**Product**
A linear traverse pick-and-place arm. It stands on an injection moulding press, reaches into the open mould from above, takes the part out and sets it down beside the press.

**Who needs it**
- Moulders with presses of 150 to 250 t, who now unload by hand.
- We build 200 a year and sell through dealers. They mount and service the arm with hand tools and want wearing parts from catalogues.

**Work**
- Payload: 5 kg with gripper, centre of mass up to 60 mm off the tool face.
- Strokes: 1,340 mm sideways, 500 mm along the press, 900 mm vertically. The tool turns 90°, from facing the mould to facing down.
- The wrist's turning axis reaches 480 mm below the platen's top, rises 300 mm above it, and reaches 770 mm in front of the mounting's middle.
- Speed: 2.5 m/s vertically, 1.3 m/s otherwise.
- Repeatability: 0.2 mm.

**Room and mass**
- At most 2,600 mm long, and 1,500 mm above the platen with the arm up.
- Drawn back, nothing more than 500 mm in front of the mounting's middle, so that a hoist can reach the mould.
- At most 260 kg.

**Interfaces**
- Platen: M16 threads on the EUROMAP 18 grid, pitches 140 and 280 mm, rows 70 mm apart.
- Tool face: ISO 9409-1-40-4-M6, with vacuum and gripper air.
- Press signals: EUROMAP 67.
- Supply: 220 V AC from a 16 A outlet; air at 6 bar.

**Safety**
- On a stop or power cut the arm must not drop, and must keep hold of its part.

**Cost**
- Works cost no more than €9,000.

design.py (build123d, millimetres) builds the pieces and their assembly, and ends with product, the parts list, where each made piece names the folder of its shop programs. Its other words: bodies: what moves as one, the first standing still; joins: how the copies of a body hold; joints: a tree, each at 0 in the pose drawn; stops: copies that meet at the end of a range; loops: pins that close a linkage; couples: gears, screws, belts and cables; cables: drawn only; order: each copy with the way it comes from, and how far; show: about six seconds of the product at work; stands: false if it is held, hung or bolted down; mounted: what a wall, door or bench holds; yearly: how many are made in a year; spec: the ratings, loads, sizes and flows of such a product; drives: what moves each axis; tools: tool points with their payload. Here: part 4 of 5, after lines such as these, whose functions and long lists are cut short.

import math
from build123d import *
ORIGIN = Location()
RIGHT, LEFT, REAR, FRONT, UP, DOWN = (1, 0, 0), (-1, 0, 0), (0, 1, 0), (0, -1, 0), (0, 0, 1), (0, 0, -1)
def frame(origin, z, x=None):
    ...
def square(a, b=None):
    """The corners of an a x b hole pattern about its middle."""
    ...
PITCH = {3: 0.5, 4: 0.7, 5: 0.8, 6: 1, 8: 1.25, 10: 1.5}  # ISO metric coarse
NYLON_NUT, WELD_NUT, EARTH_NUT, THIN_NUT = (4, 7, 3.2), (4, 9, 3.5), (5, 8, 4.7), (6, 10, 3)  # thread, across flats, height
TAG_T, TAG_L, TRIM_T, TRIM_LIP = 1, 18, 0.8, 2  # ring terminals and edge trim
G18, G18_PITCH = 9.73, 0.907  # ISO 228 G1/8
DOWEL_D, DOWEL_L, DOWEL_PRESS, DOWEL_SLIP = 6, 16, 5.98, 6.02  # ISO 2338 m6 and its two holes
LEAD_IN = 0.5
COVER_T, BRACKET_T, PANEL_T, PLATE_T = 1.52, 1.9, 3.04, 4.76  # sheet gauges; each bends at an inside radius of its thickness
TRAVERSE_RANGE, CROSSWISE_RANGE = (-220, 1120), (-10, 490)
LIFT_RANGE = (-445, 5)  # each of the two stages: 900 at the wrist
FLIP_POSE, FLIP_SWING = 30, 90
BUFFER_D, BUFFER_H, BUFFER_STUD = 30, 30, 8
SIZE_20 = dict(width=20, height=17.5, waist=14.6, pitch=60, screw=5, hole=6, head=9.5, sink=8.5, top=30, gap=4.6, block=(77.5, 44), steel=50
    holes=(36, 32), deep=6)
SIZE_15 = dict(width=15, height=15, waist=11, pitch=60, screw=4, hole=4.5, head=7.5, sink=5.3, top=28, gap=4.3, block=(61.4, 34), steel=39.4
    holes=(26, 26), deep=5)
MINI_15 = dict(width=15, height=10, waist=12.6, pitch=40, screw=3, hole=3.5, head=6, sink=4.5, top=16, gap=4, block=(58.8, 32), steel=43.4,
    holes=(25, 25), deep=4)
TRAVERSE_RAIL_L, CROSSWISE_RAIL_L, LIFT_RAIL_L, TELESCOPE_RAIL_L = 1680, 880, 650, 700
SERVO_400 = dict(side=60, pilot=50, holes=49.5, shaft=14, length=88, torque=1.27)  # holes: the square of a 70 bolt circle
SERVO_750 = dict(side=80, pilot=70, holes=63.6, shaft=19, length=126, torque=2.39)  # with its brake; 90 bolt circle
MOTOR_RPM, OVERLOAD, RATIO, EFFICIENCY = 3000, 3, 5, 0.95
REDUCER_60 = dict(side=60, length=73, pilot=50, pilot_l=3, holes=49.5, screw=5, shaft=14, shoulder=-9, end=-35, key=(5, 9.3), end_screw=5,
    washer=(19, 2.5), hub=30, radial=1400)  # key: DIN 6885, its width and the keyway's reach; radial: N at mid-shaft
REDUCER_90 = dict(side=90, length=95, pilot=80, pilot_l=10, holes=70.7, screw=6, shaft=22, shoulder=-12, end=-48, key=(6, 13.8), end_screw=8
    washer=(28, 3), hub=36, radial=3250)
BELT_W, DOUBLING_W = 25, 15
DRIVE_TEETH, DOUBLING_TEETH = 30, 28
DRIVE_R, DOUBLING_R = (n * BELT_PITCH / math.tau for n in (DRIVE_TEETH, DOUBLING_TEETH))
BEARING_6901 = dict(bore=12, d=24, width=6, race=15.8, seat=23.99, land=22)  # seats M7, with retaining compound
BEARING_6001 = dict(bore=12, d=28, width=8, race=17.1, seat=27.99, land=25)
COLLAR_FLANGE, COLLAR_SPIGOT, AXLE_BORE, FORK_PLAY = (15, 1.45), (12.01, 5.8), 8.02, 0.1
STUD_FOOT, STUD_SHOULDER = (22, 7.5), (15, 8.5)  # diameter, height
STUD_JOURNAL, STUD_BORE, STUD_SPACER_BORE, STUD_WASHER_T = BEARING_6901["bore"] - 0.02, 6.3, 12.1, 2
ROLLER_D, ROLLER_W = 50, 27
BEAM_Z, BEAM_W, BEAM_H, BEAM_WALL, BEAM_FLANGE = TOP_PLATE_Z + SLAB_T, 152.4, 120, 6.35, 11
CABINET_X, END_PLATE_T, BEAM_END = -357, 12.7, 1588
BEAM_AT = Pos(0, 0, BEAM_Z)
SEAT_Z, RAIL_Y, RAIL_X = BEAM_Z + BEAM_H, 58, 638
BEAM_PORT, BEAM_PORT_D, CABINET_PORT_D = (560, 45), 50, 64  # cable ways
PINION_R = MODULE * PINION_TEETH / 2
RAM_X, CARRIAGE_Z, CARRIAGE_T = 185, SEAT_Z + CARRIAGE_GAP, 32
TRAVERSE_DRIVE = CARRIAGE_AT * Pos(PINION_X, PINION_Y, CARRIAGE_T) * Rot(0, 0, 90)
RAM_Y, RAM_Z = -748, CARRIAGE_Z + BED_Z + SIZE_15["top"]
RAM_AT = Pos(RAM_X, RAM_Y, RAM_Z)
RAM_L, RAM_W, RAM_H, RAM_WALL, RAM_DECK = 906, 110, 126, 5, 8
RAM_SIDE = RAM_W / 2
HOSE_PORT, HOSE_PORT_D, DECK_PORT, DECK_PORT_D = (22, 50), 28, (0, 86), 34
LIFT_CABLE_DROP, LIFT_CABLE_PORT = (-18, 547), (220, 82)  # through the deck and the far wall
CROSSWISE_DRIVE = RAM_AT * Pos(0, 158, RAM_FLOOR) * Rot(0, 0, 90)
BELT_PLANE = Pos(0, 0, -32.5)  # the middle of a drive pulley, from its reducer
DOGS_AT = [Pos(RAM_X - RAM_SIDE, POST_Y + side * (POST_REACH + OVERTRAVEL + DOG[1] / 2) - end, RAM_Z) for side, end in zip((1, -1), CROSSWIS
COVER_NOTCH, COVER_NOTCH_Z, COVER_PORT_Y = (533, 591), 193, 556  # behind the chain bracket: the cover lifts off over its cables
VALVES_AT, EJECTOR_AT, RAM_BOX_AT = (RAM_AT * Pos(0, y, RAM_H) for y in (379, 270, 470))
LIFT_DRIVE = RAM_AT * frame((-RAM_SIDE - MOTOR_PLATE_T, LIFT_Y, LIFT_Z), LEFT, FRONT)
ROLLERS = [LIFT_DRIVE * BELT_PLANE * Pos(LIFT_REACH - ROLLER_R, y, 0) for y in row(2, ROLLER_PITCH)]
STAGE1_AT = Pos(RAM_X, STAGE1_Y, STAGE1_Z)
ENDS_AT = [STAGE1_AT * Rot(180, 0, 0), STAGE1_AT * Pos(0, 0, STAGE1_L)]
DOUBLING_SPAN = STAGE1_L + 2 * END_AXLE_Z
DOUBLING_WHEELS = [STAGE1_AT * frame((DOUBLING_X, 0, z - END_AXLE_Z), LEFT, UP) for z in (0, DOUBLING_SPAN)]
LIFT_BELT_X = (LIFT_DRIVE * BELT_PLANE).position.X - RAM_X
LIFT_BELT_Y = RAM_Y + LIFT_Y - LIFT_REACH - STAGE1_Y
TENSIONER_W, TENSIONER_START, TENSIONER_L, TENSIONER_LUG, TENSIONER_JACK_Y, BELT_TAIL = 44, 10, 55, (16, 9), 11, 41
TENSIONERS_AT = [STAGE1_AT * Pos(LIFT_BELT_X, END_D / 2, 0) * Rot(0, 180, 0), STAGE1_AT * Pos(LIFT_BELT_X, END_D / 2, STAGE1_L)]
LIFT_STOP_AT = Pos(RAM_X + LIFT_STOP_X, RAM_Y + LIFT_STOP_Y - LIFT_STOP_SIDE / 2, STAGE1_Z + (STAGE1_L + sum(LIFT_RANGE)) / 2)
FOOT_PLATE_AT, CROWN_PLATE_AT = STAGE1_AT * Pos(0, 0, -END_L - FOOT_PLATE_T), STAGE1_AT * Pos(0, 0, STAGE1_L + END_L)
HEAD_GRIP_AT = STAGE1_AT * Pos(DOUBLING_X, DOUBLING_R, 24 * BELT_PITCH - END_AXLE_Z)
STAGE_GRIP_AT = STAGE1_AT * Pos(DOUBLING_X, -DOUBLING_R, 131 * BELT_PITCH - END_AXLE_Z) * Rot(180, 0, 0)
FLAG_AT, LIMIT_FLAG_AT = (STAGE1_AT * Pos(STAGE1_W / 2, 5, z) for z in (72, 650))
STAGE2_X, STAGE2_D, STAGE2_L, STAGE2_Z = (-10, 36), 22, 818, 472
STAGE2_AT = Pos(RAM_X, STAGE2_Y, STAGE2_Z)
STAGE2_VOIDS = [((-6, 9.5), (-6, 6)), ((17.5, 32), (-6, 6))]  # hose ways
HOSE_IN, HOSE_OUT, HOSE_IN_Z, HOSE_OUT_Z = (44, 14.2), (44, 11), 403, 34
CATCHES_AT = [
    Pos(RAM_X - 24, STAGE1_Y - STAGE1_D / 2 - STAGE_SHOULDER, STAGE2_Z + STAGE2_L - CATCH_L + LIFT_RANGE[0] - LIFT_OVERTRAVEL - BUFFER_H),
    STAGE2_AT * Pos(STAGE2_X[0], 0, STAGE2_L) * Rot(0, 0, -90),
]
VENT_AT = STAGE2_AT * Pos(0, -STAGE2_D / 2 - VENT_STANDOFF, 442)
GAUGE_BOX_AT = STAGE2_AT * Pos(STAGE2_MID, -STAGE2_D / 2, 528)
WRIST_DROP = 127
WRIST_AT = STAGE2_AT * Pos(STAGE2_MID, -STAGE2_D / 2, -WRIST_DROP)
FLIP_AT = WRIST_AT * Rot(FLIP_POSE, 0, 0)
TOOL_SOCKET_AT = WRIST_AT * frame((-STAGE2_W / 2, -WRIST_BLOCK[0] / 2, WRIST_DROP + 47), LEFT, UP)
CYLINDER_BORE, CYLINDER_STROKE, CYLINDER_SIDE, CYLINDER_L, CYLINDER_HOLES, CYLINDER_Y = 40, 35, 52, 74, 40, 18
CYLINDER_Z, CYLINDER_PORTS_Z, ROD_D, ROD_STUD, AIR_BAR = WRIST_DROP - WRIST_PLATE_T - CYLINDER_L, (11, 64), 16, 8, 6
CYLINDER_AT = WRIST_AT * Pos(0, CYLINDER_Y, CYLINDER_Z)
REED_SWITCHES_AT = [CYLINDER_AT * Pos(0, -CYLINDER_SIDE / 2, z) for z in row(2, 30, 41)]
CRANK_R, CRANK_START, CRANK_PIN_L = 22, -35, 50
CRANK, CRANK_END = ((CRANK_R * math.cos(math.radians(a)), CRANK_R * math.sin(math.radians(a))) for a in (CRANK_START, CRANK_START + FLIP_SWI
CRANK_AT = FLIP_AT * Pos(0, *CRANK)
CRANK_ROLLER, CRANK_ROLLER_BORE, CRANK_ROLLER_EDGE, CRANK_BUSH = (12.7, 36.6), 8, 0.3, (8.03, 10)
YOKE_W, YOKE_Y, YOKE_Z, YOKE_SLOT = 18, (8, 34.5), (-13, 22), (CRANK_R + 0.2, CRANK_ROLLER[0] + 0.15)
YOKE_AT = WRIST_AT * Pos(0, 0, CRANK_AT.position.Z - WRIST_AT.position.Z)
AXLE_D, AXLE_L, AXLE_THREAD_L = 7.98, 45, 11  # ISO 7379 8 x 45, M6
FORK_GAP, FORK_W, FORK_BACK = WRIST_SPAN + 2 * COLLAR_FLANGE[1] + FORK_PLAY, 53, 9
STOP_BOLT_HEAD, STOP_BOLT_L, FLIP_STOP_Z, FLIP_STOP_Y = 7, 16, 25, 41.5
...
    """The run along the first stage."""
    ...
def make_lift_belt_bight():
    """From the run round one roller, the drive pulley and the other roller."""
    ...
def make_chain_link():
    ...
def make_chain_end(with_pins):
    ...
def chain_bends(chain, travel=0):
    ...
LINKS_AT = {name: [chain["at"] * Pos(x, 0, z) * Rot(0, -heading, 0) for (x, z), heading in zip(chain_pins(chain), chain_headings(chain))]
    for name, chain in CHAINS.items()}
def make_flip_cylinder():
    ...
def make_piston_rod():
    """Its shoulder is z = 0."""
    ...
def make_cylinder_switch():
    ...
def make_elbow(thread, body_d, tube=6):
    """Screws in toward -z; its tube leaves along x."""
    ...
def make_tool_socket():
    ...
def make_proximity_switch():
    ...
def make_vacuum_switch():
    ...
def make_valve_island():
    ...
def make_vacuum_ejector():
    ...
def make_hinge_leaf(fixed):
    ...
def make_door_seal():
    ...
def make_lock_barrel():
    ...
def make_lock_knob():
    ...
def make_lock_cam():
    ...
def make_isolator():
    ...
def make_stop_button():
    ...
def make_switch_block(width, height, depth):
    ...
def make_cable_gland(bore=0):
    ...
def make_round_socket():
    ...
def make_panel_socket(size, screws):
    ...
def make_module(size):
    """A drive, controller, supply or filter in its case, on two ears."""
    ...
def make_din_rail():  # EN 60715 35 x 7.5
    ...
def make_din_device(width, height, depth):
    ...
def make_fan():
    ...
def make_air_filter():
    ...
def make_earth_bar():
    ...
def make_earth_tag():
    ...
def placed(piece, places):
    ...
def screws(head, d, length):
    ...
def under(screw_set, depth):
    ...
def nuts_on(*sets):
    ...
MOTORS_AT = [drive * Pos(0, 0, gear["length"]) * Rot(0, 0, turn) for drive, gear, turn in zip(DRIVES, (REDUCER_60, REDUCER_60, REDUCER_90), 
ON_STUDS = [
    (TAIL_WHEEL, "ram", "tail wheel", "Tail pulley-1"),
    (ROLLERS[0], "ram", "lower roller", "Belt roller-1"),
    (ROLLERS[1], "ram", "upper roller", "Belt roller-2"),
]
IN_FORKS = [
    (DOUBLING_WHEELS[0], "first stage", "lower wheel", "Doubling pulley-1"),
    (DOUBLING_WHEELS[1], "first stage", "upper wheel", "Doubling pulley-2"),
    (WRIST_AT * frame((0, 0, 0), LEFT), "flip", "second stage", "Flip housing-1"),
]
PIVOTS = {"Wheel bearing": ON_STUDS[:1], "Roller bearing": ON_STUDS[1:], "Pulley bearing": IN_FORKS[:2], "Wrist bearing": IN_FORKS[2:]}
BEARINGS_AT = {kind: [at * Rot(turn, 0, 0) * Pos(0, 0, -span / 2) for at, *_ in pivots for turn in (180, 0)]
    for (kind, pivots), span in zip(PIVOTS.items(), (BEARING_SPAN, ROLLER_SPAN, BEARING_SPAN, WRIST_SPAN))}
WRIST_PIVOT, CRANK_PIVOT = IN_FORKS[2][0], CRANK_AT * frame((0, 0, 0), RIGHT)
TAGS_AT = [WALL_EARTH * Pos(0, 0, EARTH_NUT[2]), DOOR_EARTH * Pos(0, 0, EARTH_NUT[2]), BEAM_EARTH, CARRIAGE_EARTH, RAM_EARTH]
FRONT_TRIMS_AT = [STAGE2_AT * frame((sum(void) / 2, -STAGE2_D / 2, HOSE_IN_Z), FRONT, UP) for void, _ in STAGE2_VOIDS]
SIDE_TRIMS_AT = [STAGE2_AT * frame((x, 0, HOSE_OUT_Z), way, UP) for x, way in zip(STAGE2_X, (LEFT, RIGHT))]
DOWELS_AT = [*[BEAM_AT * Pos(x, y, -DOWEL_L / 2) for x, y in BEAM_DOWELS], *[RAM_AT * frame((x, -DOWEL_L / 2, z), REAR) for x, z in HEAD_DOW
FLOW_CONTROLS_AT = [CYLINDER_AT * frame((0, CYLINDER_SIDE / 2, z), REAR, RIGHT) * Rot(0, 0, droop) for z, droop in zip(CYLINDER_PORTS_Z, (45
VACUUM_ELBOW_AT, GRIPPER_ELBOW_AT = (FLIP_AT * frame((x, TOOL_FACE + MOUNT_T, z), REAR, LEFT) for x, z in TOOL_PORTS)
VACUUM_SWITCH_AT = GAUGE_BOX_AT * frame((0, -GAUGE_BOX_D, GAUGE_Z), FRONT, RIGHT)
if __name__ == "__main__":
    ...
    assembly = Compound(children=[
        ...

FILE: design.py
        RAM_AT * Pos(0, RAM_L, 0) * make_tail_cap(),  # Tail cap-1
        *placed(make_ram_dog(), DOGS_AT),  # Ram dog
        RAM_AT * Pos(RAM_SIDE - COVER_T, 0, 0) * make_cover_side(),  # Cover side-1
        RAM_AT * Pos(-RAM_SIDE, 0, 0) * make_cover_back(),  # Cover back-1
        RAM_AT * make_cover_roof(),  # Cover roof-1
        RAM_AT * Pos(RAM_SIDE, 0, 0) * make_cross_bracket(),  # Cross bracket-1
        RAM_AT * Pos(RAM_SIDE, 0, 0) * make_chain_riser(),  # Chain riser-1
        VALVES_AT * make_valve_island(),  # Valve island-1
        EJECTOR_AT * make_vacuum_ejector(),  # Vacuum ejector-1

        RAM_AT * make_head_plate(),  # Head plate-1
        RAM_AT * Pos(-RAM_SIDE, 0, 0) * make_motor_plate(),  # Motor plate-1
        LIFT_DRIVE * make_reducer(SERVO_750, REDUCER_90),  # Lift reducer-1
        LIFT_DRIVE * make_reducer_input(SERVO_750, REDUCER_90),  # Lift reducer input-1
        LIFT_DRIVE * make_reducer_output(REDUCER_90),  # Lift reducer output-1
        LIFT_DRIVE * make_drive_pulley(REDUCER_90),  # Lift pulley-1
        *placed(make_lift_washer(), under(LIFT_PULLEY_SCREW, LIFT_WASHER_T) + under(ROLLER_STUD_SCREWS, LIFT_WASHER_T)),  # Lift washer
        LIFT_STOP_AT * make_lift_stop(),  # Lift stop-1
        MOTORS_AT[2] * make_motor(SERVO_750),  # Lift motor-1
        MOTORS_AT[2] * make_rotor(SERVO_750),  # Lift rotor-1
        *placed(make_belt_roller(), ROLLERS),  # Belt roller
        LIFT_DRIVE * BELT_PLANE * make_lift_belt_bight(),  # Lift belt bight-1
        *placed(make_proximity_switch(), HOME_SWITCHES),  # Home switch
        HEAD_GRIP_AT * make_head_grip(),  # Head grip-1
        STAGE_GRIP_AT * make_belt_grip(),  # Belt grip-1
        HEAD_GRIP_AT * make_head_pad(),  # Head pad-1

        STAGE1_AT * make_first_stage(),  # First stage-1
        LIFT_RAIL * make_rail(SIZE_15, LIFT_RAIL_L),  # Lift rail-1
        *placed(make_guide_block(MINI_15), TELESCOPE_BLOCKS_AT),  # Miniature block
        *placed(make_wheel_axle(), DOUBLING_WHEELS),  # Wheel axle
        *placed(make_pulley_block(), ENDS_AT),  # Pulley block
        *placed(make_idler_pulley(DOUBLING_TEETH, DOUBLING_W, BEARING_6901), DOUBLING_WHEELS),  # Doubling pulley
        DOUBLING_WHEELS[0] * make_belt_loop(DOUBLING_TEETH, DOUBLING_SPAN, DOUBLING_W),  # Doubling belt-1
        STAGE1_AT * Pos(LIFT_BELT_X, LIFT_BELT_Y, -BELT_TAIL) * make_lift_belt(),  # Lift belt-1
        *placed(make_belt_tensioner(), TENSIONERS_AT),  # Belt tensioner
        *placed(make_belt_keeper(), TENSIONERS_AT),  # Belt keeper
        FOOT_PLATE_AT * make_foot_plate(),  # Foot plate-1
        CROWN_PLATE_AT * make_crown_plate(),  # Crown plate-1
        *placed(make_catch_block(), CATCHES_AT),  # Catch block
        FLAG_AT * make_home_flag(),  # Home flag-1
        LIMIT_FLAG_AT * make_limit_flag(),  # Limit flag-1

        STAGE2_AT * make_second_stage(),  # Second stage-1
        TELESCOPE_RAIL * make_rail(MINI_15, TELESCOPE_RAIL_L),  # Telescope rail-1
        STAGE_GRIP_AT * make_stage_pad(),  # Stage pad-1

        VENT_AT * make_vent_cover(),  # Vent cover-1
        *placed(make_vent_spacer(), under(VENT_SCREWS, VENT_SCREWS.grip)),  # Vent spacer
        GAUGE_BOX_AT * make_gauge_box(),  # Gauge box-1
        VACUUM_SWITCH_AT * make_vacuum_switch(),  # Vacuum switch-1

        WRIST_AT * Pos(0, 0, WRIST_DROP) * make_wrist_block(),  # Wrist block-1
        WRIST_AT * Pos(0, 0, WRIST_DROP) * make_wrist_plate(),  # Wrist plate-1
        CYLINDER_AT * make_flip_cylinder(),  # Flip cylinder-1
        YOKE_AT * Pos(0, CYLINDER_Y, YOKE_Z[1]) * make_piston_rod(),  # Piston rod-1
        YOKE_AT * make_yoke(),  # Yoke-1
        WRIST_AT * make_flip_housing(),  # Flip housing-1
        FLIP_AT * make_flip_bracket(),  # Flip bracket-1
        CRANK_PIVOT * Pos(0, 0, -CRANK_PIN_L / 2) * make_dowel(CRANK_PIN_L),  # Crank pin-1
        CRANK_PIVOT * make_crank_roller(),  # Crank roller-1
        *placed(make_crank_bush(), [CRANK_PIVOT * Rot(turn, 0, 0) * Pos(0, 0, LEAD_IN - CRANK_ROLLER[1] / 2) for turn in (0, 180)]),  # Crank bush
        *placed(make_stop_bolt(), [WRIST_AT * at for at in FLIP_STOPS]),  # Stop bolt
        *placed(make_nut(*THIN_NUT), [WRIST_AT * at for at in FLIP_STOP_SEATS]),  # Stop nut
        FLIP_AT * make_tool_mount(),  # Tool mount-1
        *placed(make_cylinder_switch(), REED_SWITCHES_AT[:1]),  # Reed switch red
        *placed(make_cylinder_switch(), REED_SWITCHES_AT[1:]),  # Reed switch black
        *placed(make_elbow(G18, 12), FLOW_CONTROLS_AT),  # Flow control
        VACUUM_ELBOW_AT * make_elbow(5, 9),  # Vacuum elbow-1
        GRIPPER_ELBOW_AT * make_elbow(5, 9, 4),  # Gripper elbow-1
        TOOL_SOCKET_AT * make_tool_socket(),  # Tool socket-1

        *placed(make_inner_ring(BEARING_6901), BEARINGS_AT["Wheel bearing"]),  # Wheel bearing inner ring
        *placed(make_outer_ring(BEARING_6901), BEARINGS_AT["Wheel bearing"]),  # Wheel bearing outer ring
        *placed(make_inner_ring(BEARING_6001), BEARINGS_AT["Roller bearing"]),  # Roller bearing inner ring
        *placed(make_outer_ring(BEARING_6001), BEARINGS_AT["Roller bearing"]),  # Roller bearing outer ring
        *placed(make_inner_ring(BEARING_6901), BEARINGS_AT["Pulley bearing"]),  # Pulley bearing inner ring
        *placed(make_outer_ring(BEARING_6901), BEARINGS_AT["Pulley bearing"]),  # Pulley bearing outer ring
        *placed(make_inner_ring(BEARING_6901), BEARINGS_AT["Wrist bearing"]),  # Wrist bearing inner ring
        *placed(make_outer_ring(BEARING_6901, True), BEARINGS_AT["Wrist bearing"]),  # Wrist bearing outer ring
        STUDS_AT[0] * make_wheel_stud(),  # Wheel stud-1
        *placed(make_roller_stud(), STUDS_AT[1:]),  # Roller stud
        *placed(make_stud_spacer(), [at * Pos(0, 0, STUD_SHOULDER[1] + BEARING_6901["width"]) for at in STUDS_AT]),  # Stud spacer
        *placed(make_stud_washer(), under(TAIL_STUD_SCREW, STUD_WASHER_T) + under(ROLLER_SCREWS, STUD_WASHER_T)),  # Stud washer
        *placed(make_collar(), [at * Pos(0, 0, -COLLAR_FLANGE[1]) for at in BEARINGS_AT["Pulley bearing"] + BEARINGS_AT["Wrist bearing"]]),  # Collar
        WRIST_PIVOT * frame((0, 0, FORK_GAP / 2), DOWN) * make_axle(),  # Shoulder screw-1
        WRIST_PIVOT * Pos(0, 0, FORK_W / 2) * make_nut(*THIN_NUT),  # Pivot nut-1
        *placed(make_dowel(DOWEL_L), DOWELS_AT),  # Dowel

        *placed(make_chain_link(), [at for links in LINKS_AT.values() for at in links]),  # Chain link
        *placed(make_chain_end(True), [chain["first"] for chain in CHAINS.values()]),  # Chain pin end
        *placed(make_chain_end(False), [chain["last"] for chain in CHAINS.values()]),  # Chain hole end
        *placed(make_nut(*NYLON_NUT, insert=1.8), nuts_on(*CHAIN_SCREWS.values(), SHOE_SCREWS)),  # Nut M4
        BEAM_AT * frame((BEAM_PORT[0], BEAM_W / 2, BEAM_PORT[1]), REAR) * make_grommet(BEAM_PORT_D, BEAM_WALL),  # Beam grommet-1
        RAM_AT * frame((-RAM_SIDE, *LIFT_CABLE_PORT), LEFT) * make_grommet(HOSE_PORT_D, RAM_WALL),  # Ram grommet-1
        *placed(make_grommet(DECK_PORT_D, RAM_DECK), [RAM_AT * Pos(*port, RAM_H) for port in (DECK_PORT, LIFT_CABLE_DROP)]),  # Deck grommet
        CABINET_AT * frame((0, *CABINET_PORT), RIGHT) * make_grommet(CABINET_PORT_D, PANEL_T),  # Cabinet grommet-1
        RAM_AT * frame((RAM_SIDE - RAM_WALL, *HOSE_PORT), LEFT) * make_port_trim(),  # Port grommet strip-1
        RAM_AT * frame((RAM_SIDE, 0, 0), RIGHT, REAR) * make_cover_trim(),  # Cover grommet strip-1
        *placed(make_slot_trim(HOSE_IN, STAGE2_D / 2 - STAGE2_VOIDS[0][1][1]), FRONT_TRIMS_AT),  # Front grommet strip
        *placed(make_slot_trim(HOSE_OUT, STAGE2_X[1] - STAGE2_VOIDS[1][0][1]), SIDE_TRIMS_AT),  # Side grommet strip

        CABINET_AT * make_cabinet_wrap(),  # Cabinet wrap-1
        CABINET_AT * make_socket_wall(),  # Socket wall-1
        CABINET_AT * Pos(-CABINET_W, 0, 0) * make_fan_wall(),  # Fan wall-1
        CABINET_AT * make_door(),  # Door-1
        CABINET_AT * make_door_seal(),  # Door seal-1
        *placed(make_hinge_leaf(True), HINGES_AT),  # Hinge wall leaf
        *placed(make_hinge_leaf(False), HINGES_AT),  # Hinge door leaf
        *placed(make_nut(*WELD_NUT), nuts_on(HINGE_WALL_SCREWS, HINGE_DOOR_SCREWS)),  # Weld nut
        LOCK_AT * make_lock_barrel(),  # Lock barrel-1
        LOCK_AT * make_lock_knob(),  # Lock knob-1
        LOCK_AT * make_lock_cam(),  # Lock cam-1
        LOCK_AT * Pos(0, 0, -BRACKET_T) * make_panel_nut(LOCK_D, 22),  # Lock nut-1
        ISOLATOR_AT * make_isolator(),  # Isolator-1
        STOP_BUTTON_AT * make_stop_button(),  # Stop button-1
        ISOLATOR_AT * make_switch_block(*ISOLATOR_BLOCK),  # Isolator block-1
        STOP_BUTTON_AT * make_switch_block(*CONTACT_BLOCK),  # Contact block-1
        *placed(make_panel_nut(PANEL_HOLE_D, 27), [at * Pos(0, 0, -BRACKET_T) for at in (ISOLATOR_AT, STOP_BUTTON_AT)]),  # Panel nut
        GLANDS_AT[3] * make_cable_gland(MAINS_D),  # Mains gland-1
        *placed(make_cable_gland(), GLANDS_AT[:3]),  # Spare gland
        *placed(make_panel_nut(GLAND_D, 19), [at * Pos(0, 0, -PANEL_T) for at in GLANDS_AT]),  # Gland nut
        *placed(make_round_socket(), SOCKETS_AT),  # Round socket
        PRESS_SOCKET_AT * make_panel_socket(PRESS_SOCKET, PRESS_SOCKET_SCREWS),  # Press socket-1
        PENDANT_SOCKET_AT * make_panel_socket(PENDANT_SOCKET, PENDANT_SOCKET_SCREWS),  # Pendant socket-1
        BACKPLATE_AT * make_backplate(),  # Backplate-1
        *placed(make_standoff(5, BACKPLATE_STANDOFF, 8), under(BACKPLATE_SCREWS, PLATE_T + BACKPLATE_STANDOFF)),  # Backplate standoff
        *placed(make_module(AMPLIFIER), AMPLIFIERS_AT),  # Servo amplifier
        CONTROLLER_AT * make_module(CONTROLLER),  # Motion controller-1
        SUPPLY_AT * make_module(SUPPLY),  # Power supply-1
        FILTER_AT * make_module(FILTER),  # Mains filter-1
        DIN_AT * make_din_rail(),  # DIN rail-1
        DEVICES_AT["Mains terminal"] * make_din_device(*DIN_DEVICES["Mains terminal"]),  # Mains terminal-1
        DEVICES_AT["Breaker"] * make_din_device(*DIN_DEVICES["Breaker"]),  # Breaker-1
        DEVICES_AT["Contactor"] * make_din_device(*DIN_DEVICES["Contactor"]),  # Contactor-1
        DEVICES_AT["Safety relay"] * make_din_device(*DIN_DEVICES["Safety relay"]),  # Safety relay-1
        DEVICES_AT["Interlock relay"] * make_din_device(*DIN_DEVICES["Interlock relay"]),  # Interlock relay-1
        DEVICES_AT["Terminal strip"] * make_din_device(*DIN_DEVICES["Terminal strip"]),  # Terminal strip-1
        EARTH_BAR_AT * make_earth_bar(),  # Earth bar-1
        BOARD_AT * make_interface_board(),  # Interface board-1
        *placed(make_standoff(3, BOARD_STANDOFF, 5.5, 6), under(BOARD_SCREWS, BOARD_T + BOARD_STANDOFF)),  # Board standoff
        FAN_AT * make_fan(),  # Fan-1
        AIR_FILTER_AT * make_air_filter(),  # Air filter-1
        *placed(make_earth_tag(), TAGS_AT),  # Earth tag
        *placed(make_lock_washer(), [at * Pos(0, 0, TAG_T) for at in TAGS_AT]),  # Lock washer
        *placed(make_nut(*EARTH_NUT), [at * Pos(0, 0, z) for at in (WALL_EARTH, DOOR_EARTH) for z in (0, EARTH_NUT[2] + EARTH_GRIP)]),  # Earth nut

        *screws("Button", 3, 6),  # Button screw M3x6
        *screws("Button", 4, 6),  # Button screw M4x6
        *screws("Button", 4, 8),  # Button screw M4x8
        *screws("Button", 4, 10),  # Button screw M4x10
        *screws("Button", 4, 12),  # Button screw M4x12
        *screws("Button", 4, 20),  # Button screw M4x20
        *screws("Button", 4, 30),  # Button screw M4x30
        *screws("Button", 5, 8),  # Button screw M5x8
        *screws("Button", 5, 10),  # Button screw M5x10
        *screws("Button", 5, 16),  # Button screw M5x16
        *screws("Button", 5, 20),  # Button screw M5x20
        *screws("Button", 5, 25),  # Button screw M5x25
        *screws("Button", 6, 12),  # Button screw M6x12
        *screws("Button", 6, 40),  # Button screw M6x40
        *screws("Cap", 3, 10),  # Cap screw M3x10
        *screws("Cap", 3, 25),  # Cap screw M3x25
        *screws("Cap", 4, 8),  # Cap screw M4x8
        *screws("Cap", 4, 12),  # Cap screw M4x12
        *screws("Cap", 4, 16),  # Cap screw M4x16
        *screws("Cap", 4, 20),  # Cap screw M4x20
        *screws("Cap", 4, 25),  # Cap screw M4x25
        *screws("Cap", 4, 35),  # Cap screw M4x35
        *screws("Cap", 4, 45),  # Cap screw M4x45
        *screws("Cap", 5, 10),  # Cap screw M5x10
        *screws("Cap", 5, 12),  # Cap screw M5x12
        *screws("Cap", 5, 16),  # Cap screw M5x16
        *screws("Cap", 5, 25),  # Cap screw M5x25
        *screws("Cap", 5, 45),  # Cap screw M5x45
        *screws("Cap", 5, 90),  # Cap screw M5x90
        *screws("Cap", 6, 16),  # Cap screw M6x16
        *screws("Cap", 6, 20),  # Cap screw M6x20
        *screws("Cap", 6, 25),  # Cap screw M6x25
        *screws("Cap", 6, 40),  # Cap screw M6x40
        *screws("Cap", 8, 16),  # Cap screw M8x16
        *screws("Cap", 8, 20),  # Cap screw M8x20
        *screws("Cap", 8, 35),  # Cap screw M8x35
        *screws("Cap", 8, 45),  # Cap screw M8x45
        *screws("Cap", 8, 55),  # Cap screw M8x55
        *screws("Cap", 10, 35),  # Cap screw M10x35
    ])


# ================================================================== pieces
def copies(name, first, last=None):
    return [f"{name}-{k}" for k in range(first, (last or first) + 1)]


def xyz(at, point=(0, 0, 0)):
    return [round(v, 3) for v in (at * Pos(*point)).position]


def way_of(at, way=UP):
    return [round(v, 5) for v in (at * Pos(*way)).position - at.position]


def made(material, finish, *names):
    return {name: {"folder": name.lower().replace(" ", "_"), "material": material, "finish": finish} for name in names}


def bought(what, material, finish, grams, threads=(), **more):
    return {"bought": what, "material": material, "finish": finish, "grams": grams, **({"threads": list(threads)} if threads else {}), **more}


def thread(male, d, z, spots=((0, 0),), pitch=None):
    return [{"male": male, "d": d, "pitch": pitch or PITCH[d], "from": [x, y, z[0]], "to": [x, y, z[1]]} for x, y in spots]


def guide_block(what, guide, grams):
    return bought(what, "steel", "steel", grams, thread(False, guide["screw"], (guide["top"], guide["top"] - guide["deep"]), square(*guide["holes"])))


def reducer(name, servo, gear, case_grams, output_grams):
    what = f"planetary reducer {gear['side']} mm, 5:1, 5 arcmin, {gear['shaft']} mm keyed shaft for {gear['radial']} N, {servo['shaft']} mm input clamp"
    flanges = thread(False, gear["screw"], (0, 11), square(gear["holes"])) + thread(False, 5, (gear["length"], gear["length"] - 11), square(servo["holes"]))
    return {name: bought(what, "aluminium", "aluminium", case_grams, flanges), f"{name} input": bought(what, "steel", "steel", 150),
            f"{name} output": bought(what, "steel", "steel", output_grams, thread(False, gear["end_screw"], (gear["end"], gear["end"] + 15)))}


STEEL, SHEET, ALLOY, PROFILE = "mild steel S235", "steel DC01", "aluminium 6061-T6", "aluminium 6063-T6"
WHITE, BLUE, BLACK, PLASTIC, RED = "#eceef0 paint", "#58a8ec paint", "#1d1d20 anodised", "black plastic", "#d8402e plastic"
MOTOR_400 = "AC servo motor 220 V 400 W, 1.27 N m, 3000 rpm, high inertia, 60 mm flange, 17-bit multi-turn absolute encoder"
MOTOR_750 = "AC servo motor 220 V 750 W, 2.39 N m, 3000 rpm, 80 mm flange, 17-bit multi-turn absolute encoder, 24 V holding brake"
CYLINDER = "compact pneumatic cylinder 40 x 35, double-acting, magnetic piston, rubber bumpers, M8 rod stud"
HINGE, LOCK = "butt hinge 40 x 42, die-cast zinc", "quarter-turn cam lock M19 with key-locked wing knob"
LIFT_BELT = "toothed belt HTD 5M-25, polyurethane with high-flex steel cords for 2200 N, one open length of 980, set to 720 N"
WRIST_BEARING, EDGING = "flanged ball bearing F6901-2Z, 12 x 24 x 6", "self-adhesive EPDM grommet strip, L section, cut to length"

PIECES = {
    **made(STEEL, WHITE, "Foot", "Column", "Web", "Top plate", "Beam deck", "Beam sole", "Beam front", "Beam back", "Beam end plate"),
    **made(SHEET, WHITE, "Chain tray", "Cabinet wrap", "Socket wall", "Fan wall", "Door"),
    **made(SHEET, BLUE, "Cap band", "Cap cheek", "Shelf", "Chain shoe", "Cross tray", "Cover side", "Cover back", "Cover roof", "Tail cap",
        "Cross bracket", "Chain riser", "Vent cover", "Gauge box"),
    **made(SHEET, "zinc steel", "Anchor keeper", "Belt keeper", "Zone cam", "Home flag", "Limit flag", "Backplate"),
    **made(STEEL, "blackened steel", "Reference dog", "Ram dog", "Tail slider", "Tail plate", "Foot plate", "Crown plate"),
    **made(PROFILE, WHITE, "Ram"),
    **made(PROFILE, "anodised aluminium", "First stage", "Second stage"),
    **made(ALLOY, BLACK, "End stop", "Carriage", "Striker", "Buffer post", "Tray rib", "Head plate", "Motor plate", "Pulley block", "Belt tensioner",
        "Lift stop", "Wrist plate", "Flip housing", "Flip bracket", "Tool mount"),
    **made(ALLOY, "anodised aluminium", "Belt anchor", "Belt grip", "Head grip", "Catch block", "Head pad", "Stage pad", "Wrist block", "Belt roller"),
    **made(ALLOY, "aluminium", "Shoe spacer", "Vent spacer"),
    **made("steel C45", "blackened steel", "Pinion", "Yoke"),
    **made("free-cutting steel 11SMnPb30", "blackened steel", "End washer", "Stud washer", "Stud spacer", "Lift washer", "Collar"),
    **made("alloy steel 42CrMo4", "blackened steel", "Wheel stud", "Roller stud", "Wheel axle"),
    **made("hardened shaft steel", "steel", "Crank roller"),
    **made("FR4", "green plastic", "Interface board"),

    "Traverse rail": bought("profile rail size 20 x 1680, black chromed", "steel", "blackened steel", 3710),
    "Crosswise rail": bought("profile rail size 15 x 880", "steel", "steel", 1275),
    "Lift rail": bought("profile rail size 15 x 650", "steel", "steel", 940),
    "Telescope rail": bought("miniature profile rail size 15 x 700", "steel", "steel", 740),
    "Guide block 20": guide_block("linear guide block size 20, square, sealed", SIZE_20, 300),
    "Guide block 15": guide_block("linear guide block size 15, square, sealed", SIZE_15, 180),
    "Miniature block": guide_block("miniature linear guide block size 15, long, sealed", MINI_15, 92),
    "Rack": bought("rack module 1.5, 17 x 17 x 1451, C45, teeth hardened, back ground, drilled", "steel", "blackened steel", 2905),
    **reducer("Reducer", SERVO_400, REDUCER_60, 620, 380),
    **reducer("Lift reducer", SERVO_750, REDUCER_90, 1650, 1700),
    "Servo motor": bought(MOTOR_400, "aluminium", "#2b2c30 paint", 950),
    "Servo rotor": bought(MOTOR_400, "steel", "steel", 320),
    "Lift motor": bought(MOTOR_750, "aluminium", "#2b2c30 paint", 2350),
    "Lift rotor": bought(MOTOR_750, "steel", "steel", 650),
    "Drive pulley": bought("toothed pulley HTD 5M-25, 30 teeth, flanged, 14 mm bore with keyway", "aluminium", "aluminium", 123),
    "Lift pulley": bought("toothed pulley HTD 5M-25, 30 teeth, flanged, 22 mm bore with keyway", "aluminium", "aluminium", 115),
    "Tail pulley": bought("toothed idler pulley HTD 5M-25, 30 teeth, flanged, bored for two 6901 bearings", "aluminium", "aluminium", 100),
    "Doubling pulley": bought("toothed idler pulley HTD 5M-15, 28 teeth, flanged, bored for two 6901 bearings", "aluminium", "aluminium", 55),
    "Crosswise belt": bought("toothed belt HTD 1530-5M-25", "rubber", "black rubber", 135),
    "Doubling belt": bought("toothed belt HTD 5M-15, 1570 long, endless, polyurethane with steel cords for 1200 N", "rubber", "black rubber", 110),
    "Lift belt": bought(LIFT_BELT, "rubber", "black rubber", 85),
    "Lift belt bight": bought(LIFT_BELT, "rubber", "black rubber", 30),
    "Buffer": bought("urethane rubber buffer 30 x 30, 90 Shore A, M8 stud", "rubber", "black rubber", 40, thread(True, BUFFER_STUD, (0, -2 * BUFFER_STUD))),
    "Stop bolt": bought("stop bolt M6 x 16, hexagon head with urethane cap", "steel", "zinc steel", 6,
        thread(True, 6, (-STOP_BOLT_HEAD, -STOP_BOLT_HEAD - STOP_BOLT_L))),
    "Stop nut": {"bought": "ISO4035 M6"},
    "Crank bush": bought("wrapped composite bush 6 x 8 x 10", "steel", "steel", 1.6),
    "Roller bearing inner ring": {"bought": "BEARING 6001"},
    "Roller bearing outer ring": {"bought": "BEARING 6001"},
    "Wheel bearing inner ring": {"bought": "BEARING 6901"},
    "Wheel bearing outer ring": {"bought": "BEARING 6901"},
    "Pulley bearing inner ring": {"bought": "BEARING 6901"},
    "Pulley bearing outer ring": {"bought": "BEARING 6901"},
    "Wrist bearing inner ring": bought(WRIST_BEARING, "steel", "steel", 4),
    "Wrist bearing outer ring": bought(WRIST_BEARING, "steel", "steel", 9),
    "Pivot nut": {"bought": "ISO4035 M6", "finish": "blackened steel"},
    "Shoulder screw": bought("shoulder screw 8 x 45, M6, ISO 7379, 12.9", "steel", "blackened steel", 25, thread(True, 6, (0, -AXLE_THREAD_L))),
    "Dowel": {"bought": f"ISO2338 {DOWEL_D}x{DOWEL_L}"},
    "Crank pin": {"bought": f"ISO2338 {DOWEL_D}x{CRANK_PIN_L}"},
    "Nut M4": {"bought": "ISO10511 M4"},
    "Earth nut": {"bought": "ISO4032 M5"},
    "Weld nut": bought("hexagon weld nut M4, DIN 929", STEEL, WHITE, 1.5, thread(False, 4, (0, WELD_NUT[2]))),
    "Beam grommet": bought("cable grommet for a 50 mm hole", "rubber", "black rubber", 8),
    "Ram grommet": bought("cable grommet for a 28 mm hole", "rubber", "black rubber", 3),
    "Deck grommet": bought("cable grommet for a 34 mm hole", "rubber", "black rubber", 5),
    "Cabinet grommet": bought("cable grommet for a 64 mm hole", "rubber", "black rubber", 6),
    **{f"{place} grommet strip": bought(EDGING, "rubber", "black rubber", 0.6) for place in ("Port", "Cover", "Front", "Side")},
    "Chain link": bought("cable chain link, 20 x 38 inside, pitch 40, bend radius 55", "PA6-GF30", "#2c2d31 plastic", 23),
    "Chain pin end": bought("cable chain end bracket 20 x 38, with pins and strain-relief clamp", "PA6-GF30", "#2c2d31 plastic", 16),
    "Chain hole end": bought("cable chain end bracket 20 x 38, with holes and strain-relief clamp", "PA6-GF30", "#2c2d31 plastic", 16),

    "Flip cylinder": bought(CYLINDER, "aluminium", BLACK, 330,
        [{"male": False, "d": G18, "pitch": G18_PITCH, "from": [0, CYLINDER_SIDE / 2, z], "to": [0, CYLINDER_SIDE / 2 - 5.5, z]}
        for z in CYLINDER_PORTS_Z]
                            + [{"male": False, "d": 3, "pitch": PITCH[3], "from": xyz(CYLINDER_AT.inverse() * at),
                                "to": xyz(CYLINDER_AT.inverse() * at, (0, 5.2, 0))} for at in REED_SWITCHES_AT]),
    "Piston rod": bought(CYLINDER, "steel", "chrome", 125, thread(True, ROD_STUD, (0, -ROD_STUD))),
    "Flow control": bought("one-way flow control elbow G1/8, push-in 6 mm", "brass", PLASTIC, 14, thread(True, G18, (0, -5), pitch=G18_PITCH)),
    "Vacuum elbow": bought("push-in elbow M5, 6 mm", "brass", "chrome", 8, thread(True, 5, (0, -5))),
    "Gripper elbow": bought("push-in elbow M5, 4 mm", "brass", "chrome", 6, thread(True, 5, (0, -5))),
    "Tool socket": bought("M8 sensor socket 24 V, 3 poles, screw-on, with lead", "PA6", PLASTIC, 7),
    "Reed switch red": bought("cylinder reed switch 24 V, screw-on", "PA6", RED, 5),
    "Reed switch black": bought("cylinder reed switch 24 V, screw-on, black", "PA6", PLASTIC, 5),
    "Proximity switch": bought("inductive proximity switch 24 V, 17 x 17 x 28, 5 mm, NPN", "ABS", RED, 14),
    "Home switch": bought("inductive proximity switch 24 V, 17 x 17 x 28, 5 mm, NPN, black", "ABS", PLASTIC, 14),
    "Vacuum switch": bought("digital vacuum switch 24 V, 30 x 30, with panel clips", "ABS", "light grey plastic", 40),
    "Valve island": bought("valve island 24 V, six 1 W coils: a 5/3 with pilot check valves behind a 3/2 dump valve, two 3/2 normally open "
        "and one 3/2 normally closed solenoid valve, push-in ports", "aluminium", "aluminium", 720),
    "Vacuum ejector": bought("vacuum ejector, 1 mm nozzle, with check valve, silencer and push-in ports", "aluminium", PLASTIC, 70),
    "Junction box": bought("sensor distribution box 24 V, 8 ways, potted", "PA6", PLASTIC, 45),
    "Oil pump": bought("central lubricator 24 V 10 W, 60 ml, with metering outlets", "PA6", "light grey plastic", 230),
    "Filter regulator": bought("filter regulator with shut-off, 24 V pressure switch, bracket and 8 mm push-in ports, 0.5 to 8.5 bar", "aluminium",
        "dark grey paint", 280),

    "Door seal": bought("self-adhesive EPDM foam L section, 3 mm lip", "foam", "black rubber", 10),
    "Hinge wall leaf": bought(HINGE, "zinc", "black paint", 28),
    "Hinge door leaf": bought(HINGE, "zinc", "black paint", 20),
    "Lock barrel": bought(LOCK, "zinc", "black paint", 40, thread(True, LOCK_D, (0, -20), pitch=1)),
    "Lock knob": bought(LOCK, "zinc", "black paint", 32, thread(False, 5, (0.3 - LOCK_GRIP - CAM_T, 8 - LOCK_GRIP))),
    "Lock cam": bought("flat cam 32 mm for a quarter-turn lock, 7 mm square", "steel", "zinc steel", 11),
    "Lock nut": bought("panel nut M19 x 1", "steel", "zinc steel", 4, thread(False, LOCK_D, (0, -4), pitch=1)),
    "Isolator": bought("main switch handle, 22 mm panel mount", "PA6", "#7a2a26 plastic", 25, thread(True, PANEL_HOLE_D, (0, -STEM_L), pitch=1)),
    "Isolator block": bought("rotary main switch 2-pole 250 V 20 A, for a 22 mm handle", "PA6", PLASTIC, 95,
        thread(False, PANEL_HOLE_D, (10 - STEM_L, -STEM_L), pitch=1)),
    "Stop button": bought("emergency stop head 22 mm, 40 mm mushroom, twist release", "PA6", RED, 35, thread(True, PANEL_HOLE_D, (0, -STEM_L), pitch=1)),
    "Contact block": bought("contact block 24 V, two NC, for a 22 mm head", "PA6", PLASTIC, 35, thread(False, PANEL_HOLE_D, (10 - STEM_L, -STEM_L), pitch=1)),
    "Panel nut": bought("panel nut M22 x 1", "PA6", PLASTIC, 1.2, thread(False, PANEL_HOLE_D, (0, -4), pitch=1)),
    "Mains gland": bought("cable gland M16 x 1.5, 5 to 10 mm", "PA6", PLASTIC, 8, thread(True, GLAND_D, (0, -8), pitch=1.5)),
    "Spare gland": bought("cable gland M16 x 1.5 with blanking plug", "PA6", PLASTIC, 9, thread(True, GLAND_D, (0, -8), pitch=1.5)),
    "Gland nut": bought("gland lock nut M16 x 1.5", "PA6", PLASTIC, 0.6, thread(False, GLAND_D, (0, -4), pitch=1.5)),
    "Round socket": bought("flanged circular socket 19 mm, 4 poles, for conveyor and guard signals", "PA6", PLASTIC, 14),
    "Press socket": bought("50-pole panel socket for the press interface, EUROMAP 67", "aluminium", "black paint", 190),
    "Pendant socket": bought("15-pole panel socket for the teach pendant", "PA6", PLASTIC, 35),
    "Backplate standoff": bought("hexagon standoff M5 x 15, female", "steel", "zinc steel", 4, thread(False, 5, (0, BACKPLATE_STANDOFF))),
    "Board standoff": bought("hexagon standoff M3 x 8, male-female", "brass", "brass", 1.7, thread(True, 3, (0, -6)) + thread(False, 3, (BOARD_STANDOFF, 2))),
    "Servo amplifier": bought("AC servo amplifier 220 V 750 W, 5.5 A, 16.9 A peak, with braking resistor, dynamic brake, two-channel safe torque off, "
        "separate control supply and encoder battery", "ABS", "dark grey plastic", 1000),
    "Motion controller": bought("three-axis robot controller 24 V 10 W with pendant port", "ABS", "dark grey plastic", 600),
    "Power supply": bought("enclosed power supply 220 V to 24 V 5 A, 120 W", "aluminium", "aluminium", 600),
    "Mains filter": bought("mains filter 250 V 16 A", "steel", "zinc steel", 180),
    "DIN rail": bought("top-hat rail EN 60715 35 x 7.5 x 274", "steel", "zinc steel", 98),
    "Breaker": bought("miniature circuit breaker 2-pole 230 V C16", "PA6", "light grey plastic", 230),
    "Contactor": bought("contactor 3-pole 18 A with mirror contact, coil 24 V DC", "PA6", "light grey plastic", 380),
    "Safety relay": bought("safety relay 24 V, two channels, feedback loop, instant and 0.3 s delayed contacts", "PA6", "yellow plastic", 230),
    "Interlock relay": bought("relay module 24 V, two relays with force-guided contacts, EN 61810-3", "PA6", "yellow plastic", 90),
    "Mains terminal": bought("shrouded rail terminal blocks 250 V 4 mm2, L, N and earth, with warning cover", "PA6", "grey plastic", 45),
    "Terminal strip": bought("double-deck rail terminal blocks for 24 V, 2.5 mm2, 28 ways", "PA6", "grey plastic", 190),
    "Earth bar": bought("earth terminal bar 9 x 9, 12 ways", "brass", "brass", 70),
    "Lock washer": bought("serrated lock washer M5, DIN 6798 A", "spring steel", "zinc steel", 0.3),
    "Fan": bought("fan 120 x 25, 24 V 3 W", "PBT-GF30", PLASTIC, 160, thread(False, 4, (0, 10), FAN_HOLES)),
    "Air filter": bought("inlet filter 120 mm with mat", "ABS", PLASTIC, 60, thread(False, 4, (0, 10), FAN_HOLES)),
    "Earth tag": bought("tinned ring terminal M5, 2.5 mm2", "copper", "zinc steel", 2),

    **{s.piece: {"bought": f"{'ISO4762' if s.head == 'Cap' else 'ISO7380'} M{s.d}x{s.length}", "finish": "blackened steel"} for s in Screws.sets},
    COVER_SCREWS[0].piece: {"bought": "ISO7380 M4x8", "finish": "zinc steel"},
}

# ================================================================== what moves as one
BODIES = {
    "base": ["Foot-1"],
    "door": ["Door-1", "Door seal-1", *copies("Hinge door leaf", 1, 2), "Lock barrel-1", "Lock nut-1", "Isolator-1", "Stop button-1",
        *copies("Panel nut", 1, 2), "Isolator block-1", "Contact block-1", *copies("Weld nut", 5, 8), "Earth tag-2", "Lock washer-2",
        *copies("Earth nut", 3, 4)],
    "lock": ["Lock knob-1", "Lock cam-1"],
    "carriage": ["Carriage-1", *copies("Guide block 20", 1, 4), *copies("Guide block 15", 1, 4), "Reducer-1", "Servo motor-1", "Buffer post-1",
        *copies("Buffer", 3, 4), *copies("Striker", 1, 2), "Belt anchor-1", "Lock washer-4",
                 "Anchor keeper-1", "Shelf-1", "Chain shoe-1", *copies("Shoe spacer", 1, 2), "Tray rib-1", "Cross tray-1", "Earth tag-4",
                 "Oil pump-1", "Junction box-1", *copies("Proximity switch", 1, 6)],
    "traverse rotor": ["Servo rotor-1", "Reducer input-1"],
    "traverse pinion": ["Reducer output-1", "Pinion-1", "End washer-1"],
    "ram": ["Ram-1", *copies("Crosswise rail", 1, 2), "Reducer-2", "Servo motor-2", "Crosswise belt-1", "Tail slider-1", "Tail plate-1", "Tail cap-1",
        *copies("Ram dog", 1, 2), "Cover side-1", "Cover back-1",
            "Cover roof-1", "Cross bracket-1", "Chain riser-1", "Valve island-1", "Vacuum ejector-1", "Junction box-2", "Head plate-1",
            *copies("Dowel", 3, 4), *copies("Guide block 15", 5, 6), "Motor plate-1",
            "Lift reducer-1", "Lift motor-1", "Lift belt bight-1", *copies("Home switch", 1, 2), "Proximity switch-7", "Head grip-1", "Head pad-1",
            "Ram grommet-1", *copies("Deck grommet", 1, 2), "Port grommet strip-1", "Cover grommet strip-1", "Earth tag-5",
            "Lock washer-5", "Lift stop-1", *copies("Buffer", 5, 6), *copies("Lift washer", 2, 3),
            "Wheel stud-1", *copies("Roller stud", 1, 2), *copies("Stud spacer", 1, 3), *copies("Stud washer", 1, 3)],
    "crosswise rotor": ["Servo rotor-2", "Reducer input-2"],
    "crosswise pulley": ["Reducer output-2", "Drive pulley-1", "End washer-2"],
    "tail wheel": ["Tail pulley-1"],
    "lift rotor": ["Lift rotor-1", "Lift reducer input-1"],
    "lift pulley": ["Lift reducer output-1", "Lift pulley-1", "Lift washer-1"],
    "lower roller": ["Belt roller-1"],
    "upper roller": ["Belt roller-2"],
    "first stage": ["First stage-1", "Lift rail-1", *copies("Miniature block", 1, 2), *copies("Pulley block", 1, 2), "Doubling belt-1", "Lift belt-1",
        *copies("Belt tensioner", 1, 2), *copies("Belt keeper", 1, 2),
                    "Foot plate-1", "Crown plate-1", "Catch block-1", "Buffer-7", "Home flag-1", "Limit flag-1", *copies("Wheel axle", 1, 2)],
    "lower wheel": ["Doubling pulley-1"],
    "upper wheel": ["Doubling pulley-2"],
    "second stage": ["Second stage-1", "Telescope rail-1", "Stage pad-1", "Belt grip-1", "Vent cover-1", *copies("Vent spacer", 1, 3), "Gauge box-1",
        "Vacuum switch-1", "Wrist block-1", "Wrist plate-1", "Catch block-2", "Tool socket-1", *copies("Stop bolt", 1, 2), *copies("Stop nut", 1, 2),
                     "Flip cylinder-1", "Flip housing-1", "Reed switch red-1", "Reed switch black-1", *copies("Flow control", 1, 2),
                     *copies("Front grommet strip", 1, 2), *copies("Side grommet strip", 1, 2)],
    "piston": ["Piston rod-1", "Yoke-1"],
    "flip": ["Flip bracket-1", "Crank pin-1", "Crank roller-1", *copies("Crank bush", 1, 2), "Shoulder screw-1", "Pivot nut-1", "Tool mount-1",
        "Vacuum elbow-1", "Gripper elbow-1"],
}
RINGS = {}  # the inner and the outer rings in each piece
for _kind, _pivots in PIVOTS.items():
    for _k, (_, _axle_body, _ring_body, _host) in enumerate(_pivots, 1):
        RINGS[_host] = [copies(f"{_kind} {side} ring", 2 * _k - 1, 2 * _k) for side in ("inner", "outer")]
        BODIES[_axle_body] += RINGS[_host][0]
        BODIES[_ring_body] += RINGS[_host][1]
for _k, (_, _axle_body, *_) in enumerate(IN_FORKS, 1):
    BODIES[_axle_body] += copies("Collar", 2 * _k - 1, 2 * _k)
for _set in Screws.sets:
    BODIES[_set.body] += _set.names
SHOE_NUTS = copies("Nut M4", 13, 14)
BODIES["carriage"] += SHOE_NUTS
LINKS = {}  # each chain's links: a body and a hinge of the same name
for _k, (_name, _chain) in enumerate(CHAINS.items(), 1):
    _before = sum(map(len, LINKS.values()))
    LINKS[_name] = [f"link {_before + n + 1}" for n in range(_chain["links"])]
    BODIES.update({link: [link.replace("link ", "Chain link-")] for link in LINKS[_name]})
    BODIES[_chain["bodies"][0]] += [f"Chain pin end-{_k}", *copies("Nut M4", 4 * _k - 3, 4 * _k - 2)]
    BODIES[_chain["bodies"][1]] += [f"Chain hole end-{_k}", *copies("Nut M4", 4 * _k - 1, 4 * _k)]

JOINS = [
    *[[column, other, "weld"] for column in copies("Column", 1, 2) for other in ("Foot-1", "Web-1", "Top plate-1")],
    ["Web-1", "Foot-1", "weld"], ["Web-1", "Top plate-1", "weld"],
    *[[f"Beam {side}-1", f"Beam {other}-1", "weld"] for side in ("front", "back") for other in ("deck", "sole", "end plate")],
    ["Beam end plate-1", "Beam deck-1", "weld"], ["Beam end plate-1", "Beam sole-1", "weld"],
    *[[cheek, "Cap band-1", "weld"] for cheek in copies("Cap cheek", 1, 2)],
    *[[side, "Cover roof-1", "weld"] for side in ("Cover side-1", "Cover back-1")],
    ["Socket wall-1", "Cabinet wrap-1", "weld"], ["Fan wall-1", "Cabinet wrap-1", "weld"],
    *[[nut, host, "weld"] for nut, host in zip(copies("Weld nut", 1, 8), 4 * ["Socket wall-1"] + 4 * ["Door-1"])],
    *[[dowel, host, "press"] for dowel, host in zip(copies("Dowel", 1, 4), 2 * ["Top plate-1"] + 2 * ["Ram-1"])],
    ["Crank pin-1", "Flip bracket-1", "press"], *[[bush, "Crank roller-1", "press"] for bush in copies("Crank bush", 1, 2)],
    *[[collar, inner, "press"] for collar, inner in zip(copies("Collar", 1, 6), [name for *_, host in IN_FORKS for name in RINGS[host][0]])],
    *[[outer, host, "press"] for host, (_, outers) in RINGS.items() for outer in outers],
    ["Reducer input-1", "Servo rotor-1", "clamp"], ["Reducer input-2", "Servo rotor-2", "clamp"], ["Lift reducer input-1", "Lift rotor-1", "clamp"],
    ["Vacuum switch-1", "Gauge box-1", "snap"], *[[f"{device}-1", "DIN rail-1", "snap"] for device in DIN_DEVICES],
    ["Door seal-1", "Door-1", "glue"], ["Port grommet strip-1", "Ram-1", "glue"], ["Cover grommet strip-1", "Cover side-1", "glue"],
    *[[strip, "Second stage-1", "glue"] for place in ("Front", "Side") for strip in copies(f"{place} grommet strip", 1, 2)],
]


# ================================================================== axes
def hinge(name, on, at, axis=None, **more):
    return {"name": name, "type": "hinge", "on": on, "moves": name, "at": xyz(at), "axis": list(axis or way_of(at)), **more}


def slide(name, on, moves, at, axis, travel):
    return {"name": name, "type": "slide", "on": on, "moves": moves, "at": xyz(at), "axis": list(axis), "range": list(travel)}


PISTON_POSE = YOKE_AT.position.Z - WRIST_AT.position.Z
JOINTS = [
    slide("traverse", "base", "carriage", Pos(RAM_X, 0, SEAT_Z), RIGHT, TRAVERSE_RANGE),
    slide("crosswise", "carriage", "ram", Pos(RAM_X, 0, RAM_Z), REAR, CROSSWISE_RANGE),
    slide("lift", "ram", "first stage", LIFT_BLOCKS_AT[0], UP, LIFT_RANGE),
    slide("telescope", "first stage", "second stage", TELESCOPE_BLOCKS_AT[0], UP, LIFT_RANGE),
    hinge("flip", "second stage", WRIST_AT, RIGHT, range=[-FLIP_POSE, FLIP_SWING - FLIP_POSE]),
    slide("piston", "second stage", "piston", CYLINDER_AT, UP, [round(z - PISTON_POSE, 3) for _, z in (CRANK, CRANK_END)]),
    hinge("traverse rotor", "carriage", TRAVERSE_DRIVE), hinge("traverse pinion", "carriage", TRAVERSE_DRIVE),
    hinge("crosswise rotor", "ram", CROSSWISE_DRIVE), hinge("crosswise pulley", "ram", CROSSWISE_DRIVE),
    hinge("lift rotor", "ram", LIFT_DRIVE), hinge("lift pulley", "ram", LIFT_DRIVE),
    *[hinge(wheel, body, at) for at, body, wheel, _ in ON_STUDS + IN_FORKS[:2]],
    hinge("door", "base", HINGES_AT[0], range=[0, DOOR_SWING], after={"lock": 90}, holds_by=["Lock cam-1", "Fan wall-1"]),
    hinge("lock", "door", LOCK_AT, range=[0, 90], holds_by=["Lock knob-1", "Lock barrel-1"]),
]
STOPS = [{"joint": "flip", "at": angle - FLIP_POSE, "between": ["Tool mount-1", f"Stop bolt-{k}"]} for k, angle in ((1, 0), (2, FLIP_SWING))]
LOOPS = [{"between": ["piston", "flip"], "type": "slot", "at": xyz(CRANK_AT), "axis": list(RIGHT), "along": list(REAR)}]
for _name, _chain in CHAINS.items():
    _axis = way_of(_chain["at"], FRONT)
    for _link, _on, _at, _bend in zip(LINKS[_name], [_chain["bodies"][0], *LINKS[_name]], LINKS_AT[_name], chain_bends(_chain)):
        JOINTS.append(hinge(_link, _on, _at, _axis, range=[round(limit - _bend, 2) for limit in LINK_SWING], limp=True))
    LOOPS.append({"between": [LINKS[_name][-1], _chain["bodies"][1]], "at": xyz(_chain["last"]), "axis": _axis})


def per_mm(radius):
    return round(math.degrees(1 / radius), 4)


# Each train is listed from its axis back to its motor; the power flows the other way.
COUPLES = [
    {"follows": "traverse pinion", "drive": "traverse", "ratio": per_mm(PINION_R), "between": ["Pinion-1", "Rack-1"]},
    {"follows": "traverse rotor", "drive": "traverse pinion", "ratio": RATIO, "between": ["Reducer input-1", "Reducer output-1"], "unit": True},
    {"follows": "crosswise pulley", "drive": "crosswise", "ratio": -per_mm(DRIVE_R), "between": ["Drive pulley-1", "Crosswise belt-1"]},
    {"follows": "crosswise rotor", "drive": "crosswise pulley", "ratio": RATIO, "between": ["Reducer input-2", "Reducer output-2"], "unit": True},
    {"follows": "tail wheel", "drive": "crosswise pulley", "between": ["Tail pulley-1", "Drive pulley-1"], "belt": "Crosswise belt-1"},
    *[{"follows": roller, "drive": "lift", "ratio": per_mm(ROLLER_D / 2), "between": [f"Belt roller-{k}", "Lift belt-1"], "friction": True}
        for k, roller in ((1, "lower roller"), (2, "upper roller"))],
    {"follows": "lift pulley", "drive": "lower roller", "between": ["Lift pulley-1", "Belt roller-1"], "belt": "Lift belt bight-1", "crossed": True},
    {"follows": "lift rotor", "drive": "lift pulley", "ratio": RATIO, "between": ["Lift reducer input-1", "Lift reducer output-1"], "unit": True},
    {"follows": "lower wheel", "drive": "lift", "ratio": per_mm(DOUBLING_R), "between": ["Doubling pulley-1", "Doubling belt-1"]},
    {"follows": "upper wheel", "drive": "lower wheel", "between": ["Doubling pulley-2", "Doubling pulley-1"], "belt": "Doubling belt-1"},
    {"follows": "telescope", "drive": "lift", "ratio": 1, "between": ["Belt grip-1", "Doubling belt-1"]},
]


def servo_drive(joint, by, servo, radius, brake=False):
    force = round(servo["torque"] * RATIO * EFFICIENCY / radius * 1000)
    return {"joint": joint, "by": by, "rated": force, "peak": OVERLOAD * force, "speed": round(MOTOR_RPM / RATIO / 60 * math.tau * radius), "brake": brake}


FLIP_PUSH, FLIP_PULL = (round(AIR_BAR / 10 * math.pi / 4 * (CYLINDER_BORE ** 2 - rod ** 2) * lever / 1000, 1)
    for rod, (lever, _) in ((0, CRANK), (ROD_D, CRANK_END)))  # holding the tool upright, and flat
AXIS_DRIVES = [
    servo_drive("traverse", ["Servo motor-1", "Servo rotor-1"], SERVO_400, PINION_R),
    servo_drive("crosswise", ["Servo motor-2", "Servo rotor-2"], SERVO_400, DRIVE_R),
    servo_drive("lift", ["Lift motor-1", "Lift rotor-1"], SERVO_750, DRIVE_R, brake=True),
    {"joint": "flip", "by": ["Flip cylinder-1", "Piston rod-1"], "rated": FLIP_PULL, "peak": FLIP_PUSH, "speed": 200, "brake": False},
]


# ================================================================== cables and tubes
class Cable:
    """A cable or tube, laid run by run with bends of a little over three diameters."""

    laid = []

    def __init__(self, d, finish):
        self.d, self.through = d, []
        Cable.laid.append({"d": d, "finish": finish, "through": self.through})

    def point(self, body, at, way):
        if not self.through or math.dist(self.through[-1][1], at) > 1:
            self.through.append([body, [round(v, 2) for v in at], [round(v, 4) for v in way]])

    def run(self, body, at, *corners, ahead=0):
        """Straight lines between corners in the frame `at`; a cable already begun first goes `ahead`."""
        points = [(at * Pos(*corner)).position for corner in corners]
        if ahead:
            _, end, way = self.through[-1]
            points = [Vector(end), Vector(end) + Vector(way) * ahead, *points]
        for place, way in rounded(points, 3.2 * self.d):
            self.point(body, place, way)
        return self

    def follow(self, way, lane, backward=False):
        """One lane (across, up) of a loom or chain."""
        for body, at in reversed(way) if backward else way:
            self.point(body, xyz(at, (0, *lane)), way_of(at, LEFT if backward else RIGHT))
        return self


def rounded(points, radius):
    """The ends of each straight of a polyline whose corners are rounded, with their directions."""
    ways = [(b - a).normalized() for a, b in zip(points, points[1:])]
    ends = [(points[0], ways[0])]
    for corner, before, after in zip(points[1:], ways, ways[1:]):
        half = math.radians(before.get_angle(after)) / 2
        reach = radius * math.tan(half)
        middle = [(corner + (after - before).normalized() * radius * (1 / math.cos(half) - 1), (before + after).normalized())] if half > 0.3 else []
        ends += [(corner - before * reach, before), *middle, (corner + after * reach, after)]
    return ends + [(points[-1], ways[-1])]


def loom(body, at, corners, radius, up):
    """Frames along a bundle's middle, x ahead, carried round its bends without twist."""
    frames, up, heading = [], Vector(up), None
    for place, way in rounded([(at * Pos(*corner)).position for corner in corners], radius):
        if heading and heading.get_angle(way) > 0.01:
            up = up.rotate(Axis((0, 0, 0), heading.cross(way)), heading.get_angle(way))
        frames.append((body, frame(place, up, way)))
        heading = way
    return frames


INSIDE = {name: [(link, at * Pos(LINK_P / 2, 0, 0)) for link, at in zip(LINKS[name], LINKS_AT[name])] for name in CHAINS}
_, TRAY_Y, TRAY_Z = CHAINS["Traverse"]["at"].position
SHOE_Z, CROSS_Z = CHAINS["Traverse"]["last"].position.Z, CHAINS["Crosswise"]["at"].position.Z
PORT_Z, RISE_Y, SIDE_X = CROSS_SHELF_Z + LINK_FOOT, RISER_Y[1] - LINK_FOOT, CHAIN_X - RAM_X
BEAM_MID, BEAM_PORT_Z, LOOM_R, HOSE_R = BEAM_Z + BEAM_H / 2, BEAM_Z + BEAM_PORT[1], 37, 28
IN_BEAM = loom("base", ORIGIN, [(CABINET_X - 20, 0, BEAM_MID), (0, 0, BEAM_MID), (200, 0, BEAM_PORT_Z), (BEAM_PORT[0], 0, BEAM_PORT_Z),
    (BEAM_PORT[0], TRAY_Y, BEAM_PORT_Z),
                                (620, TRAY_Y, BEAM_PORT_Z), (680, TRAY_Y, TRAY_Z), (760, TRAY_Y, TRAY_Z)], LOOM_R, UP)
ON_CARRIAGE = loom("carriage", ORIGIN, [(380, TRAY_Y, SHOE_Z), (360, TRAY_Y, SHOE_Z), (316, TRAY_Y, CROSS_Z), (CHAIN_X, TRAY_Y, CROSS_Z),
    (CHAIN_X, 240, CROSS_Z)], LOOM_R, UP)
INTO_COVER = loom("ram", RAM_AT, [(SIDE_X, 635, PORT_Z), (SIDE_X, COVER_PORT_Y, PORT_Z), (44, COVER_PORT_Y, PORT_Z)], LOOM_R, DOWN)
TO_RAM = ON_CARRIAGE + INSIDE["Crosswise"] + INTO_COVER
FROM_ARM = INSIDE["Vertical"] + loom("ram", RAM_AT,
    [(SIDE_X, RISE_Y, 120), (SIDE_X, RISE_Y, HOSE_PORT[1]), (DECK_PORT[0], RISE_Y, HOSE_PORT[1]), (*DECK_PORT, HOSE_PORT[1]),
                                                     (*DECK_PORT, 165), (43, 118, 165), (43, 215, 165)], HOSE_R, FRONT)
POWER, SIGNAL, LEAD = (7, "black rubber"), (6, "black rubber"), (3, "grey rubber")
TRUNK, EARTH = (8, "black rubber"), (4, "#9fb52a plastic")


def from_amplifier(k, kind, lane):
    x, y, z = xyz(AMPLIFIERS_AT[k], (0, AMPLIFIER[1] / 4 * (1 if kind is SIGNAL else -1), AMPLIFIER[2]))
    x += 5 if kind is POWER else -5
    return Cable(*kind).run("base", ORIGIN, (x, y, z), (x, lane[0], z), (x, lane[0], BEAM_MID + lane[1]),
        (x + 40, lane[0], BEAM_MID + lane[1])).follow(IN_BEAM + INSIDE["Traverse"], lane)


def to_ram(k, kind, lane):
    return from_amplifier(k, kind, lane).follow(TO_RAM, (-lane[0], -lane[1]))


def plugs(k, servo, at):
    return [xyz(at.inverse() * MOTORS_AT[k], plug) for plug in motor_plugs(servo)]
